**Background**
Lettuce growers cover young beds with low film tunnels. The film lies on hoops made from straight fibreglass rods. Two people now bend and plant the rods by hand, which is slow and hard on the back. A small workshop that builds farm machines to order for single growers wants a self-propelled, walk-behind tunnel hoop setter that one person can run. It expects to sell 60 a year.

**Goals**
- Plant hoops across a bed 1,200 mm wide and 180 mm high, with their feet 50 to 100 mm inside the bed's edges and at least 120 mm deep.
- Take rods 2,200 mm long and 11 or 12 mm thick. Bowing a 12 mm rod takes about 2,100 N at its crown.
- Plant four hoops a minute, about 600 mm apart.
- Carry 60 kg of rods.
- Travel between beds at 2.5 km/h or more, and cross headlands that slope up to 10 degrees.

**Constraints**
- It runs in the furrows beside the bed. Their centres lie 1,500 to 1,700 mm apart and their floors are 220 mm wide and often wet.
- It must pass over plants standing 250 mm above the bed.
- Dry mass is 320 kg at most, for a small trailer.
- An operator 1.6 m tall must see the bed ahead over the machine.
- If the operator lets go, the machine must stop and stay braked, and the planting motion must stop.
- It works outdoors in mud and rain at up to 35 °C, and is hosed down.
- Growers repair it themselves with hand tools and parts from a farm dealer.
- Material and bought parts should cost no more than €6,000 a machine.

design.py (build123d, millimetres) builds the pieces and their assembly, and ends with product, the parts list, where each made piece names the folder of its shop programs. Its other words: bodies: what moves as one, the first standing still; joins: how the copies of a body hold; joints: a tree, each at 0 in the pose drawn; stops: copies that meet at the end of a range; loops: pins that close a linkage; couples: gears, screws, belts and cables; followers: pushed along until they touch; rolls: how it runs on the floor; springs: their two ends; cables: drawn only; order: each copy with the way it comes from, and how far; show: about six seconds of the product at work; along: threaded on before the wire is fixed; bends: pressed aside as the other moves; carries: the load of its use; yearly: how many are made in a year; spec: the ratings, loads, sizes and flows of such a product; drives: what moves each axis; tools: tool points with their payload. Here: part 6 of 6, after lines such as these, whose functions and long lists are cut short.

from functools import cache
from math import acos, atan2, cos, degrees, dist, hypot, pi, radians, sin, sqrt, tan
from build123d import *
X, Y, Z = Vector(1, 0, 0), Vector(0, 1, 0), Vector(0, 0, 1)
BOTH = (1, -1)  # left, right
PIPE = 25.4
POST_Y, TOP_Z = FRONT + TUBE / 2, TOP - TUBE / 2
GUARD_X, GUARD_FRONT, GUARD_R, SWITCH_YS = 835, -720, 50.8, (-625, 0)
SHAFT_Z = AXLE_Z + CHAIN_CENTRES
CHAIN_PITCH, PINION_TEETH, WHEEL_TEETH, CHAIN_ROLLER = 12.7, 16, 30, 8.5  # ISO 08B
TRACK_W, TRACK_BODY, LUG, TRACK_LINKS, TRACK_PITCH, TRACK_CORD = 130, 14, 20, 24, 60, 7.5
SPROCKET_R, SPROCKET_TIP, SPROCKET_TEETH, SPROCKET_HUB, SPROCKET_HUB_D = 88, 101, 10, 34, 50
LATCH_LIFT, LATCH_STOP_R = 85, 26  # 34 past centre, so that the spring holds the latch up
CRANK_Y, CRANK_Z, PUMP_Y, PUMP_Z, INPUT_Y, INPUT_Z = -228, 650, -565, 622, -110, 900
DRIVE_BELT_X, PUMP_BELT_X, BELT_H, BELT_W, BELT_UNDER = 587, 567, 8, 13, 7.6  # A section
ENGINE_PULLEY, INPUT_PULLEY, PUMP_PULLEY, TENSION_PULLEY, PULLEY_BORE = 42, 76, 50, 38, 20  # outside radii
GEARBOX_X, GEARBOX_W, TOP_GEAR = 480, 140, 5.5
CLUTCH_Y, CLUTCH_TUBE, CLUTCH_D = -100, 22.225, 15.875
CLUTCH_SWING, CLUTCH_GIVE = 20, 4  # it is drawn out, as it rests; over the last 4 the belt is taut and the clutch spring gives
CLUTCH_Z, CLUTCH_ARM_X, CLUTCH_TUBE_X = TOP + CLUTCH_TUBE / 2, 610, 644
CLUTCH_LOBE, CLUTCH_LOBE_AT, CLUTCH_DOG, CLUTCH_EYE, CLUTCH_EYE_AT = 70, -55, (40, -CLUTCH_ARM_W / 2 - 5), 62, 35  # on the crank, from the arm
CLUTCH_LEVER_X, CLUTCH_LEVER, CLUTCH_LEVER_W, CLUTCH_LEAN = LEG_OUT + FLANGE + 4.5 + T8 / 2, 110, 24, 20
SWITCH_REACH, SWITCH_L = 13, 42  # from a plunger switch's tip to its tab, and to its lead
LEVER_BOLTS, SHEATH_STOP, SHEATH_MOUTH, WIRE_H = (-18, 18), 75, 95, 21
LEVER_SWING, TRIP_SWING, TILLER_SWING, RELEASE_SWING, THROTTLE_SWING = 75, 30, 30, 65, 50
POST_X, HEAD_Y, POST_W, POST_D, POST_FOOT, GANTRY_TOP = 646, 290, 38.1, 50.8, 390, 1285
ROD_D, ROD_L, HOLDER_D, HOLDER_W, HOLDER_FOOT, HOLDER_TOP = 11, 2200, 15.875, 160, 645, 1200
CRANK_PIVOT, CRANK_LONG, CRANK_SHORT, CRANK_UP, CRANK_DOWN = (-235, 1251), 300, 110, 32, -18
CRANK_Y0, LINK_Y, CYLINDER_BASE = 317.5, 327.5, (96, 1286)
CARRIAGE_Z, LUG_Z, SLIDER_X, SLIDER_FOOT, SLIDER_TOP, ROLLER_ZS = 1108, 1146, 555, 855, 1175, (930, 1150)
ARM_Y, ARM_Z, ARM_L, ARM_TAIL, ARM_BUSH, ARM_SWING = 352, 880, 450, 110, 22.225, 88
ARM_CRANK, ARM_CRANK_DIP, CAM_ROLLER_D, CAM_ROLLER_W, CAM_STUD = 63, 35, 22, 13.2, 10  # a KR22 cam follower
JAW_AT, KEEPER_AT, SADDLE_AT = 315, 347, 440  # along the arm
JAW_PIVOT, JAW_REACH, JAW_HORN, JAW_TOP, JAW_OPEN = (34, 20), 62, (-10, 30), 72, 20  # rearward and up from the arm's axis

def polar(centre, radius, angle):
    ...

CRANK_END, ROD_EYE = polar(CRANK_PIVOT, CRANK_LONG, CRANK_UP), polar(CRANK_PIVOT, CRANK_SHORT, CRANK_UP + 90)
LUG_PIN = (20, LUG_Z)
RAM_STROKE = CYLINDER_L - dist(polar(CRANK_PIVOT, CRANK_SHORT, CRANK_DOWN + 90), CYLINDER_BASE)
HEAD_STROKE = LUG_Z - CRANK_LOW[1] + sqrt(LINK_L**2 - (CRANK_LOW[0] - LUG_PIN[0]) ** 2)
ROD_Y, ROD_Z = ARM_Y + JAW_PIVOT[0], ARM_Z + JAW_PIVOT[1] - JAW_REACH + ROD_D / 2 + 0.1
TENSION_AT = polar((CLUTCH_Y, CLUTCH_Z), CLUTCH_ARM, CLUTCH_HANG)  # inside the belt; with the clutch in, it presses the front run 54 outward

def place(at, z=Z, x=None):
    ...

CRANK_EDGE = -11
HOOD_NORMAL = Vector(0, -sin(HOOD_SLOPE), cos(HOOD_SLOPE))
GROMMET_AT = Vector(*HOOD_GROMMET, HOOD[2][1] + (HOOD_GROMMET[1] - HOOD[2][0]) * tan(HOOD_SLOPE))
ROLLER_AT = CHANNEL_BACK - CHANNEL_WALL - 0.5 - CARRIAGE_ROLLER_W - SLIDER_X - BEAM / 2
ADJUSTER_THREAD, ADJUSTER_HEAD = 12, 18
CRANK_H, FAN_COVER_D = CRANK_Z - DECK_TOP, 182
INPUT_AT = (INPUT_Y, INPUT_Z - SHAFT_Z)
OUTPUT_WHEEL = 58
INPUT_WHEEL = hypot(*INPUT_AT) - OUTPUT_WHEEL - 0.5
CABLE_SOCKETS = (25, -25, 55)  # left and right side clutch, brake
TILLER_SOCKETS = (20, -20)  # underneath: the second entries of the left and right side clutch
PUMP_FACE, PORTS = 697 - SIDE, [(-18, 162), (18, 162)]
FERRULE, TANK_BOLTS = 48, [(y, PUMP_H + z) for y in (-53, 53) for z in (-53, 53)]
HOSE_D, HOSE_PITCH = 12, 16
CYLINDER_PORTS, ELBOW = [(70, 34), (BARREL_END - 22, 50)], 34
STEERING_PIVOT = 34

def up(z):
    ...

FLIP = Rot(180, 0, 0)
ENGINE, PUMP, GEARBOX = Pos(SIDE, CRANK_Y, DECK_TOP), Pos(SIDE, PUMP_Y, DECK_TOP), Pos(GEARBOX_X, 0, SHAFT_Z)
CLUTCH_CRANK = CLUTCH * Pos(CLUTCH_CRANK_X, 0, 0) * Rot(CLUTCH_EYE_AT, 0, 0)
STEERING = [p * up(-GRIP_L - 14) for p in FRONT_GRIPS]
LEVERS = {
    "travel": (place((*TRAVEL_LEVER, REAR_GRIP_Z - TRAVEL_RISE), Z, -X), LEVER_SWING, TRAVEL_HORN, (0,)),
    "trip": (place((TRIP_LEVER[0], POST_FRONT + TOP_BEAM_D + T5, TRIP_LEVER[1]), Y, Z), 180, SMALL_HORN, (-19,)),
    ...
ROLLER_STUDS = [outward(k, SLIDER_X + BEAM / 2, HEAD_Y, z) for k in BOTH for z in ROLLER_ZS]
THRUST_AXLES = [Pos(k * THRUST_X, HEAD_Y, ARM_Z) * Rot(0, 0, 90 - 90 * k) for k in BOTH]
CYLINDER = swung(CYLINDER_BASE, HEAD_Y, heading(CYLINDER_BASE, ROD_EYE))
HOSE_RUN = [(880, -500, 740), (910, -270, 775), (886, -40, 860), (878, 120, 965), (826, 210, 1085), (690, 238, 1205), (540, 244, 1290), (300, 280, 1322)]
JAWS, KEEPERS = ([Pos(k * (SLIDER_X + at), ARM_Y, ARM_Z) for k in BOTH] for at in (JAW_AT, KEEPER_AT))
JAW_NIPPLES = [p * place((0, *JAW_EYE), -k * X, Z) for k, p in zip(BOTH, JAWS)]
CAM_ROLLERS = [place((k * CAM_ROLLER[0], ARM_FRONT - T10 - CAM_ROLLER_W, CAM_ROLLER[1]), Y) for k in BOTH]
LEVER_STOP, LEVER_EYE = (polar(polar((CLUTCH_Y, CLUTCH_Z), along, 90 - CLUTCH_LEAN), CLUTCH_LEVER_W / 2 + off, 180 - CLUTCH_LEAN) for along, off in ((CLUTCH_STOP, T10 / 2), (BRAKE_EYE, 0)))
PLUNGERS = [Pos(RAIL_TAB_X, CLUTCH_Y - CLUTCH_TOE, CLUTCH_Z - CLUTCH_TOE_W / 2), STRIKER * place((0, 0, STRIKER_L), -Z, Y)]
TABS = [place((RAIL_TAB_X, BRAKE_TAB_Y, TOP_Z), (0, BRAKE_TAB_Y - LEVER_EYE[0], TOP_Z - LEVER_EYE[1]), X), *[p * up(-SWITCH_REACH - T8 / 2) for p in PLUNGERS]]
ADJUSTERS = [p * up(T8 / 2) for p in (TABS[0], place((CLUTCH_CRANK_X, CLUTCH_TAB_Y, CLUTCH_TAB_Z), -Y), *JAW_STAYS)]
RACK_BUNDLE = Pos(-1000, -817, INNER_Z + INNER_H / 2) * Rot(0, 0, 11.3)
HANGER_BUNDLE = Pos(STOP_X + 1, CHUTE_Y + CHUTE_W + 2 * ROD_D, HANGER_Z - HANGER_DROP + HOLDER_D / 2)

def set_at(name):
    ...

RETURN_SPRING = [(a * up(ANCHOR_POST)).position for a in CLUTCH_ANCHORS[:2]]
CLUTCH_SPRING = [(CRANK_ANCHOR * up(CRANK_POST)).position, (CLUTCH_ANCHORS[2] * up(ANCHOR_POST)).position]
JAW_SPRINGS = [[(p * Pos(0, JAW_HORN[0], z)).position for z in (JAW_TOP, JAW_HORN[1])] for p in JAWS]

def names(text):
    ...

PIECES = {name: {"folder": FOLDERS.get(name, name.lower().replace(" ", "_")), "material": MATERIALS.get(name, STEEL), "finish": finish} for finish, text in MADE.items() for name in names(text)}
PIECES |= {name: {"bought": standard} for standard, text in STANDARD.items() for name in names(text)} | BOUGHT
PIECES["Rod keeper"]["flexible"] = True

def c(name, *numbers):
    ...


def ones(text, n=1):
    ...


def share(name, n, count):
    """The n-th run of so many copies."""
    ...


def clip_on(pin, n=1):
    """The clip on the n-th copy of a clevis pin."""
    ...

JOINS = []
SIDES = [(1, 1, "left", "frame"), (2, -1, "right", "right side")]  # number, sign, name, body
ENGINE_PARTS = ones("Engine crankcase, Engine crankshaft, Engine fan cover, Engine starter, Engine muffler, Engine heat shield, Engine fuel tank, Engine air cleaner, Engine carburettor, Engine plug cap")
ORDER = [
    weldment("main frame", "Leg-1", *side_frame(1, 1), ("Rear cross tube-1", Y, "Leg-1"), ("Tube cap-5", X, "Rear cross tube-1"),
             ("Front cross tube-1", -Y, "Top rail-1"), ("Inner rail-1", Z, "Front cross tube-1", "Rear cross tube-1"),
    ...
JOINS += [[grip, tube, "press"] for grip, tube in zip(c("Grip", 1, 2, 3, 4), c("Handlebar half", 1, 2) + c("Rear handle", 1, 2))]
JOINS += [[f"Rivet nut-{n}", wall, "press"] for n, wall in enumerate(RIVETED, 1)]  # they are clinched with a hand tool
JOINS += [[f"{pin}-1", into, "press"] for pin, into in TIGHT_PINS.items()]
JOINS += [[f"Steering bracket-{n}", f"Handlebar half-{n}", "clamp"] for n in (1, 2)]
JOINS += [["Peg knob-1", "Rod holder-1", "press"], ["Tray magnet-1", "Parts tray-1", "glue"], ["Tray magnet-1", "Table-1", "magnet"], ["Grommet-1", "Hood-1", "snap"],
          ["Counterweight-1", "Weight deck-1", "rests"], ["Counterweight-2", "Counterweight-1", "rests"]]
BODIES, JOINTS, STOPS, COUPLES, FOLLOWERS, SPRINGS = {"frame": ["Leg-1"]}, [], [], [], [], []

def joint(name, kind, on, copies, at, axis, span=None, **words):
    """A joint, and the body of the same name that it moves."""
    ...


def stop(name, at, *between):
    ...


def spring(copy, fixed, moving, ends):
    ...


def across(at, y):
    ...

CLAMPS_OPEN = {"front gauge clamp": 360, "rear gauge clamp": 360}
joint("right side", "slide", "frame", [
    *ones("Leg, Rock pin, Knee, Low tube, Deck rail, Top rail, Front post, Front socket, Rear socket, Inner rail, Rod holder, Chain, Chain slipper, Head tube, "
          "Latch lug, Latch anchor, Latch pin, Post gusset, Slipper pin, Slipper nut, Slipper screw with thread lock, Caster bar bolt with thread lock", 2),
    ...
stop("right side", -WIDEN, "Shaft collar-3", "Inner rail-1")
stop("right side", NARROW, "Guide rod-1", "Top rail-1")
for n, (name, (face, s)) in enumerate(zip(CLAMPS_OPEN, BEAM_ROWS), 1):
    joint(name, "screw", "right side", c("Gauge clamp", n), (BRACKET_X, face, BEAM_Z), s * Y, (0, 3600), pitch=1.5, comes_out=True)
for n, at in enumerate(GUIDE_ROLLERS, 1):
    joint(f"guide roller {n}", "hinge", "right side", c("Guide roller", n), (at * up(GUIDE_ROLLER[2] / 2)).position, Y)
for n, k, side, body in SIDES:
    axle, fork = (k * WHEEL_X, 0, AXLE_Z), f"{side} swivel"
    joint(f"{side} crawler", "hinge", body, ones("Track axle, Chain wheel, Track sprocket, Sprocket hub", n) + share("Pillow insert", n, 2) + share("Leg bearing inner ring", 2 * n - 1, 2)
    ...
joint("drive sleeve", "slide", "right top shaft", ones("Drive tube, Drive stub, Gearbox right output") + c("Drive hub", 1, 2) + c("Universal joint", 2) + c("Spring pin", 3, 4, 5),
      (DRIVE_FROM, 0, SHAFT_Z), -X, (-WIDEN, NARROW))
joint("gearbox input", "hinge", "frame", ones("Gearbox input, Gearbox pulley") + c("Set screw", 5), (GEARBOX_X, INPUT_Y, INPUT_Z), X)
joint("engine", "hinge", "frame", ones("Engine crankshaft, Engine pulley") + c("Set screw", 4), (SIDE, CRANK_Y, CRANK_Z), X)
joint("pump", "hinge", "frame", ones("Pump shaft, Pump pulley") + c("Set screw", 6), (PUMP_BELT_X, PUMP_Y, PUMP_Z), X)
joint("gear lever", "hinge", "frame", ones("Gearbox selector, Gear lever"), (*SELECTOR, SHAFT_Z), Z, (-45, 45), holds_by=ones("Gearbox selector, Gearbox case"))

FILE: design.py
joint("clutch", "hinge", "frame", ones("Clutch shaft, Clutch crank, Crank anchor, Clutch lever, Lever hub, Lever hub bolt, Lever hub nut, Clutch knob") + c("Stop screw", 5),
      (CLUTCH_TUBE_X, CLUTCH_Y, CLUTCH_Z), -X, (0, CLUTCH_SWING))
stop("clutch", 0, "Clutch lever-1", "Clutch stop-1")
joint("clutch arm", "hinge", "clutch", ones("Clutch arm, Clutch spacer, Clutch anchor, Tension pulley stud, Tension pulley nut") + c("Spring anchor", 4),
      (CLUTCH_ARM_X, CLUTCH_Y, CLUTCH_Z), X, (0, CLUTCH_GIVE), holds_by="load")  # the taut belt pushes it back
stop("clutch arm", 0, "Clutch arm-1", "Stop screw-5")
spring("Clutch spring-1", "clutch", "clutch arm", CLUTCH_SPRING)
spring("Return spring-1", "frame", "clutch arm", RETURN_SPRING)
joint("tension pulley", "hinge", "clutch arm", c("Tension pulley"), (DRIVE_BELT_X, *TENSION_AT), X)
# At the working place one hand holds the travel lever and the other steers with the tiller. Let go, the clutch drops out and the brake goes on, and the valve shuts.
for name, lever, axis, span in (("travel", "Travel lever", -Z, (0, LEVER_SWING)), ("tiller", "Tiller", Z, (-TILLER_SWING, TILLER_SWING)), ("trip", "Trip lever", Y, (-TRIP_SWING, TRIP_SWING))):
    joint(f"{name} lever", "hinge", "frame", c(lever), LEVERS[name][0].position, axis, span, holds_by="hand")
stop("travel lever", LEVER_SWING, "Travel lever-1", "Grip-3")
# The front handlebar has no drive. Both its levers, squeezed, part the tracks from the brake, so that the machine can be moved by hand.
for name, lever, axis, swing in (("release", "Release lever", -X, RELEASE_SWING), ("throttle", "Throttle lever", -Y, THROTTLE_SWING)):
    joint(f"{name} lever", "hinge", "frame", c(lever), LEVERS[name][0].position, axis, (0, swing), holds_by=ones(f"{lever}, {lever} base"))
# The ratios are those of top gear with the main clutch and both side clutches in; each of them can part the drive
COUPLES += [{"follows": "gearbox input", "drive": "engine", "between": ones("Gearbox pulley, Engine pulley"), "belt": "Drive belt-1"},
            *[{"follows": f"{side} top shaft", "drive": "gearbox input", "ratio": -1 / TOP_GEAR, "between": ones(f"Gearbox {side} output, Gearbox input"), "unit": True} for _, _, side, _ in SIDES],
            {"follows": "clutch", "drive": "travel lever", "ratio": CLUTCH_SWING / LEVER_SWING, "cable": True},
            {"follows": "tension pulley", "drive": "engine", "between": ones("Tension pulley, Engine pulley"), "belt": "Drive belt-1"},
            {"follows": "pump", "drive": "engine", "between": ones("Pump pulley, Engine pulley"), "belt": "Pump belt-1"}]

joint("cylinder", "hinge", "frame", c("Cylinder barrel"), across(CYLINDER_BASE, HEAD_Y), Y)
joint("ram", "slide", "cylinder", c("Cylinder rod"), across(ROD_EYE, HEAD_Y), Vector(*across(CYLINDER_BASE, 0)).sub(across(ROD_EYE, 0)).normalized(), (0, RAM_STROKE))
for end in (0, RAM_STROKE):
    stop("ram", end, "Cylinder rod-1", "Cylinder barrel-1")
joint("bell crank", "hinge", "frame", ones("Bell crank, Crank cheek, Crank boss, Rod pin, Link pin") + c("Large pivot bush", 1, 2) + [clip_on("Rod pin"), clip_on("Link pin")], across(CRANK_PIVOT, HEAD_Y), Y)
joint("head link", "hinge", "bell crank", c("Head link") + c("Pivot bush", 1, 2), across(CRANK_END, LINK_Y), Y)
joint("carriage", "slide", "frame", ones("Carriage beam, Carriage lug, Link washer, Striker, Arch, Lug pin") + [clip_on("Lug pin")] + share("Roller stud", 1, 4)
      + [copy for name in names("Weld nut, Pinch bolt, Pinch nut") for copy in share(name, 3, 4)]
      + [copy for n in (1, 2) for copy in ones("Carriage sleeve, Slider, Slider bush, Arch stay, Arch guide, Arm pin, Thrust roller race, Thrust pin", n)
         + share("Thrust lug", n, 2) + [clip_on("Arm pin", n), clip_on("Thrust pin", n)]], (0, HEAD_Y, CARRIAGE_Z), -Z, (0, HEAD_STROKE))
for n, at in enumerate(ROLLER_STUDS, 1):
    joint(f"carriage roller {n}", "hinge", "carriage", c("Carriage roller", n), (at * up(ROLLER_AT)).position, X)
for n, at in enumerate(THRUST_AXLES, 1):
    joint(f"thrust roller {n}", "hinge", "carriage", c("Thrust roller", n), at.position, Y)
for n, k, side, _ in SIDES:
    arm, jaw = f"{side} arm", f"{side} jaw"
    joint(arm, "hinge", "carriage", ones("Bending arm, Arm bush, Arm crank, Cam roller stud, Cam roller washer, Cam roller nut with thread lock, Chuck plate, Jaw stay, Jaw pin, "
                                         "Rod saddle, Keeper stay, Rod keeper", n) + share("Jaw lug", n, 2) + share("Keeper screw with thread lock", n, 2)
          + share("Large pivot bush", 1 + n, 2) + c("Cable adjuster", 2 + n) + [clip_on("Jaw pin", n)], (k * SLIDER_X, ARM_Y, ARM_Z), k * Y, (0, ARM_SWING + 1))
    joint(f"{side} cam roller", "hinge", arm, c("Cam roller", n), (CAM_ROLLERS[n - 1] * up(CAM_ROLLER_W / 2)).position, Y)
    FOLLOWERS.append({"joint": arm, "between": ones("Cam roller, Cam plate", n), "pushed": True})
    joint(jaw, "hinge", arm, ones("Chuck jaw, Wire nipple", n) + c("Pivot bush", 2 + n), (JAWS[n - 1] * Pos(0, *JAW_PIVOT)).position, -X, (0, JAW_OPEN))
    for end in (0, JAW_OPEN):
        stop(jaw, end, f"Chuck jaw-{n}", f"Bending arm-{n}")
    spring(f"Jaw spring-{n}", arm, jaw, JAW_SPRINGS[n - 1])
    COUPLES.append({"follows": jaw, "drive": "release lever", "ratio": JAW_OPEN / RELEASE_SWING, "cable": True})
joint("front rods", "slide", "frame", c("Rod bundle", 1), RACK_BUNDLE.position, Z, (0, 300), loose=True)
joint("rear rods", "slide", "frame", c("Rod bundle", 2), HANGER_BUNDLE.position + X * ROD_L / 2, X, (0, 1800), loose=True)  # single rods leave over the chutes


def cable(d, finish, *points):
    """Points are (body, place), with the way it runs at its ends; at those between, it runs midway between the ways from the last point and to the next."""
    spots = [Vector(p[1]) for p in points]
    ways = [Vector(p[2]) if len(p) > 2 else (spots[i + 1] - spots[i]).normalized() + (spots[i] - spots[i - 1]).normalized() for i, p in enumerate(points)]
    return {"d": d, "finish": finish, "through": [[p[0], list(at), list(way.normalized())] for p, at, way in zip(points, spots, ways)]}


def fixed(*points, shift=(0, 0, 0)):
    return [("frame", Vector(p) + shift) for p in points]


def mouth(body, at, way=1):
    """A cable's end at a placed socket, which looks along its z."""
    return body, at.position, way * at.z_axis.direction


def adjusted(body, n):
    """A cable's way through the n-th adjuster, in which its sheath ends."""
    return [mouth(body, ADJUSTERS[n - 1] * up(z), -1) for z in (ADJUSTER_HEAD, -ADJUSTER_THREAD)]


def from_lever(name, i=0, turn=0):
    """A cable's way from a hand lever's horn through the stop that holds its sheath."""
    base, _, horn, sheaths = LEVERS[name]
    hook = (set_at(name) * Rot(0, 0, turn) * Pos(*polar((0, 0), *horn), WIRE_H)).position
    ends = [mouth("frame", base * place((sheaths[i], y, WIRE_H), Y)) for y in (SHEATH_STOP, SHEATH_MOUTH)]
    return [(f"{name} lever", hook, ends[0][1] - hook), *ends]


STEERING_RUN = [(610, -862, 730), (565, -720, 788), (520, -430, 836), (506, -260, 868)]
SOCKETS = [GEARBOX * place((x, INPUT_Y - INPUT_WHEEL - 19, INPUT_AT[1] - 10), -Y) for x in CABLE_SOCKETS]
CRANK_EYE = ("clutch", (CLUTCH_CRANK * Pos(0, CLUTCH_EYE, CRANK_EDGE)).position, Y)
SWITCH_LEADS = [p * up(-SWITCH_L) * FLIP for p in PLUNGERS]
JAW_CABLE_RUN = [(790, 215, 1020), (780, 215, 1120), (690, 222, 1225), (500, 240, 1390), (250, 280, 1530), (20, 340, 1510), (-130, 390, 1360)]
LOOM_Y, LOOM_ZS, IGNITION_RISE = CRANK_Y + 122, (805, 750), 30  # the stop leads enter the back of the fan cover, on the far side from the muffler
IGNITION = [ENGINE * up(CRANK_H) * Rot(IGNITION_RISE, 0, 0) * place((x, FAN_COVER_D / 2, 0), Y) for x in range(56, 80, 4)]


def to_ignition(pair, s):
    """A stop lead's way down between the fuel tank and the leg, to its end on the engine."""
    end = IGNITION[2 * pair + (s > 0)]
    return [*[("frame", (end.position.X, LOOM_Y, z), -Z) for z in LOOM_ZS], mouth("frame", end, -1)]


# Supply: the engine's own magneto; there is no battery and no board.
#   Stop circuit: each stop button lies between the magneto's kill lead (red) and the crankcase (black), so either one stops the engine.
#   Interlock: two plunger switches in series lie across the same pair. One closes as the clutch goes in, the other as the head leaves
#   its top, so the engine stops if both are worked at once. A grey two-core lead joins them.
#   Hydraulics: 70 bar, 4.4 l/min; two hoses lead from the valve on the pump to the ends of the cylinder.
#   Sheathed cables, each held at both ends: each steering lever, and each horn of the tiller, to its side clutch; the travel lever to the clutch crank;
#   the clutch lever to the brake, which it pulls off; the trip lever to the valve (push-pull: down, hold, up); the throttle lever to the
#   carburettor; and the release lever to both jaws (2 mm wire in lined sheaths; it pulls 19, of which a jaw needs 9 to let go and 15 to open
#   fully). A bare wire is drawn as thick as its sheath
CABLES = [
    *[cable(HOSE_D, "black rubber", mouth("frame", PUMP * place((PUMP_FACE + FERRULE, *port), X)), *fixed(*HOSE_RUN, shift=(0, 0, HOSE_PITCH * i)),
            mouth("cylinder", CYLINDER * place((x - ELBOW, 0, -rise), -X), -1)) for i, (port, (x, rise)) in enumerate(zip(PORTS[::-1], CYLINDER_PORTS))],
    *[cable(5, "black plastic", mouth("frame", lever * place((STEERING_PIVOT, 0, -34), -Z)), *fixed(*STEERING_RUN, shift=(-18 * i, 0, -8 * i)), mouth("frame", socket, -1))
      for i, (lever, socket) in enumerate(zip(STEERING, SOCKETS))],
    cable(5, "black plastic", *from_lever("travel"), *fixed((670, 185, 1110), (590, 185, 960), (540, 140, 830), (524, 0, 805), (530, -250, 812), (528, -370, 830), (575, -405, 858)),
          *adjusted("frame", 2), CRANK_EYE),
    cable(5, "black plastic", mouth("frame", SOCKETS[2]), *fixed((535, -250, 876), (560, -400, 878), (670, -455, 876), (750, -400, 866)), *adjusted("frame", 1),
          ("clutch", (CLUTCH_LEVER_X, *LEVER_EYE), -TABS[0].z_axis.direction)),
    *[cable(5, "black plastic", *from_lever("tiller", i, 180 * i), *fixed((690, 345, 1258), (712, 262, 1240), (655, 195, 1150), (570, 188, 960), shift=(8 * i, 0, -6 * i)),
            *fixed((x + 10, 150, 825), (x, 50, 778)), ("frame", (x, 0, SHAFT_Z - OUTPUT_WHEEL - 19), Z)) for i, x in enumerate(GEARBOX_X + x for x in TILLER_SOCKETS)],
    cable(5, "black plastic", *from_lever("trip"), *fixed((520, 372, 1208), (680, 356, 1222), (845, 345, 1214), (912, 280, 1110)), *fixed(*HOSE_RUN[3:0:-1], shift=(HOSE_D, 0, 0)),
          *fixed((905, -430, 740), (835, -475, 725), (705, -465, 720)), mouth("frame", PUMP * place((-50, 40, 160), Y), -1)),
    cable(5, "black plastic", *from_lever("throttle"), *fixed((705, 230, 650), (775, 90, 650), (815, -90, 690), (830, -200, 752), (826, -300, 764)),
          mouth("frame", ENGINE * place((70, -126, 212), X + Y), -1)),
    cable(5, "light grey plastic", mouth("frame", SWITCH_LEADS[0]), *fixed((742, -150, 857), (690, -165, 866), (650, -150, 900), (635, -132, 962), (587, -120, 990), (520, -108, 976)),
          ("frame", GROMMET_AT - HOOD_NORMAL * 6, HOOD_NORMAL), ("frame", GROMMET_AT + HOOD_NORMAL * 6, HOOD_NORMAL),
          *fixed((470, -110, 1290), (320, 100, 1540), (180, 310, 1570), (125, 385, 1400), (150, 375, 1240), (100, 295, 1212), (-20, 284, 1258), (-50, 284, 1266)), mouth("frame", SWITCH_LEADS[1], -1)),
    *[cable(2.5, colour, mouth("frame", SWITCH_LEADS[0] * Pos(4 * s, 0, 0)), *fixed((768, -116, 852), shift=(2 * s, 0, 0)), *to_ignition(0, s))
      for s, colour in zip(BOTH, ("red plastic", "black plastic"))],
    *[cable(5, "light grey plastic", *from_lever("release", n - 1), *fixed(*JAW_CABLE_RUN, shift=(0, 3 * k, 0)),
            *[("carriage", at) for at in ((k * 60 - 100, 375, 1200), (k * 260, 350, 1130), (k * 520, 345, 1075))],
            *[(f"{side} arm", (k * x, ARM_Y + JAW_HORN[0], z)) for x, z in ((640, 1030), (790, 1050), (855, 1030))], *adjusted(f"{side} arm", 2 + n),
            (f"{side} jaw", JAW_NIPPLES[n - 1].position, -Z)) for n, k, side, _ in SIDES],
    *[cable(2.5, colour, ("frame", (GUARD_X + 2 * s, y, TOP_Z + PIPE / 2 - 36), -Z), *[("frame", (GUARD_X + 2 * s, along, 866), -k * Y) for along in (y - 20 * k, LOOM_Y + 60 * k)],
            *to_ignition(1 + (k < 0), s)) for k, y in zip(BOTH, SWITCH_YS[::-1]) for s, colour in zip(BOTH, ("red plastic", "black plastic"))],
    cable(ROD_D, "#23262e plastic", *[(f"{side} arm", (k * x, ROD_Y, ROD_Z), -X) for _, k, side, _ in SIDES for x in (ROD_L / 2, SLIDER_X)[::k]]),
]


def both(name, value):
    return {f"{side} {name}": value for _, _, side, _ in SIDES}


# The gauge is set and the casters are lined up. The travel lever runs it on by one hoop; let go, it stands braked for as long as loading takes.
# The arms bow the rod, which slides in the jaws, up against the arch; the arch drives its ends 150 into a bed 180 high; the jaws open,
# the head rises, and the travel lever moves it off.
DRIVING = {"travel lever": LEVER_SWING, "clutch arm": CLUTCH_GIVE}
HOOP_PITCH = SPROCKET_TEETH * TRACK_PITCH
HOOP_TURN = -360 * WHEEL_TEETH / PINION_TEETH * TOP_GEAR * (INPUT_PULLEY - BELT_H) / (ENGINE_PULLEY - BELT_H)
SHOW = [{"move": move, "seconds": seconds} for seconds, move in (
    (0.3, CLAMPS_OPEN | both("latch", LATCH_LIFT)),
    (0.6, {"right side": 200} | both("swivel", 30)),
    (0.6, {"right side": 0} | both("swivel", 0)),
    (0.3, dict.fromkeys(CLAMPS_OPEN, 0) | both("latch", 0)),
    (0.2, DRIVING),
    (1.1, {"roll": HOOP_PITCH, "engine": HOOP_TURN}),
    (0.2, dict.fromkeys(DRIVING, 0)),
    (0.2, {"trip lever": TRIP_SWING}),
    (1.5, {"ram": RAM_STROKE}),
    (0.2, {"trip lever": 0, "release lever": RELEASE_SWING}),
    (0.2, {"trip lever": -TRIP_SWING}),
    (1.6, {"ram": 0}),
    (0.2, {"trip lever": 0, "release lever": 0} | DRIVING),
    (1.1, {"roll": 2 * HOOP_PITCH, "engine": 2 * HOOP_TURN}),
)]

product = {
    "name": "Self-propelled tunnel hoop setter, an agricultural field vehicle on two wheels and two crawlers",
    "yearly": 60,
    "pieces": PIECES,
    "bodies": BODIES,
    "joins": JOINS,
    "joints": JOINTS,
    "stops": STOPS,
    "loops": [{"between": ["ram", "bell crank"], "at": across(ROD_EYE, HEAD_Y), "axis": list(Y)},
              {"between": ["head link", "carriage"], "at": across(LUG_PIN, LINK_Y), "axis": list(Y)},
              {"between": ["drive sleeve", "frame"], "at": [GEARBOX_X - GEARBOX_W / 2, 0, SHAFT_Z], "axis": list(X)}],
    "couples": COUPLES,
    "followers": FOLLOWERS,
    "springs": SPRINGS,
    "bends": [["Drive belt-1", idler] for idler in ones("Tension pulley, Tension pulley stud")],
    "cables": CABLES,
    "drives": [{"joint": "engine", "by": ENGINE_PARTS[:2], "rated": 12.2, "peak": 15.6, "speed": 10800},
               {"joint": "ram", "by": ones("Cylinder barrel, Cylinder rod"), "rated": 6500, "peak": 6500, "speed": 77}],  # pulling; it pushes with 8800 at 58
    "tools": [{"on": f"Chuck jaw-{n}", "at": [k * (SLIDER_X + JAW_AT), ROD_Y, ROD_Z], "payload_kg": 0.5} for n, k, *_ in SIDES],
    "rolls": {"along": [0, -1, 0], "wheels": [[f"{side} wheel", f"Tyre-{n}"] for n, _, side, _ in SIDES]},
    "carries": [{"on": c("Inner rail", 1, 2), "newtons": 600}],
    "order": ORDER,
    "show": SHOW,
    "spec": {"grams": 250000, "use": "vehicle, outdoor", "rpm": 3600,  # the mass is an estimate
             "work": [{"drive": "ram", "by": "fluid", "out": "carriage", "travel": round(HEAD_STROKE), "newtons": 2100, "rated": 6500}],  # bowing a 12 mm rod
             "loads": [{"joint": f"{side} crawler", "newton_metres": 120} for _, _, side, _ in SIDES]},
}
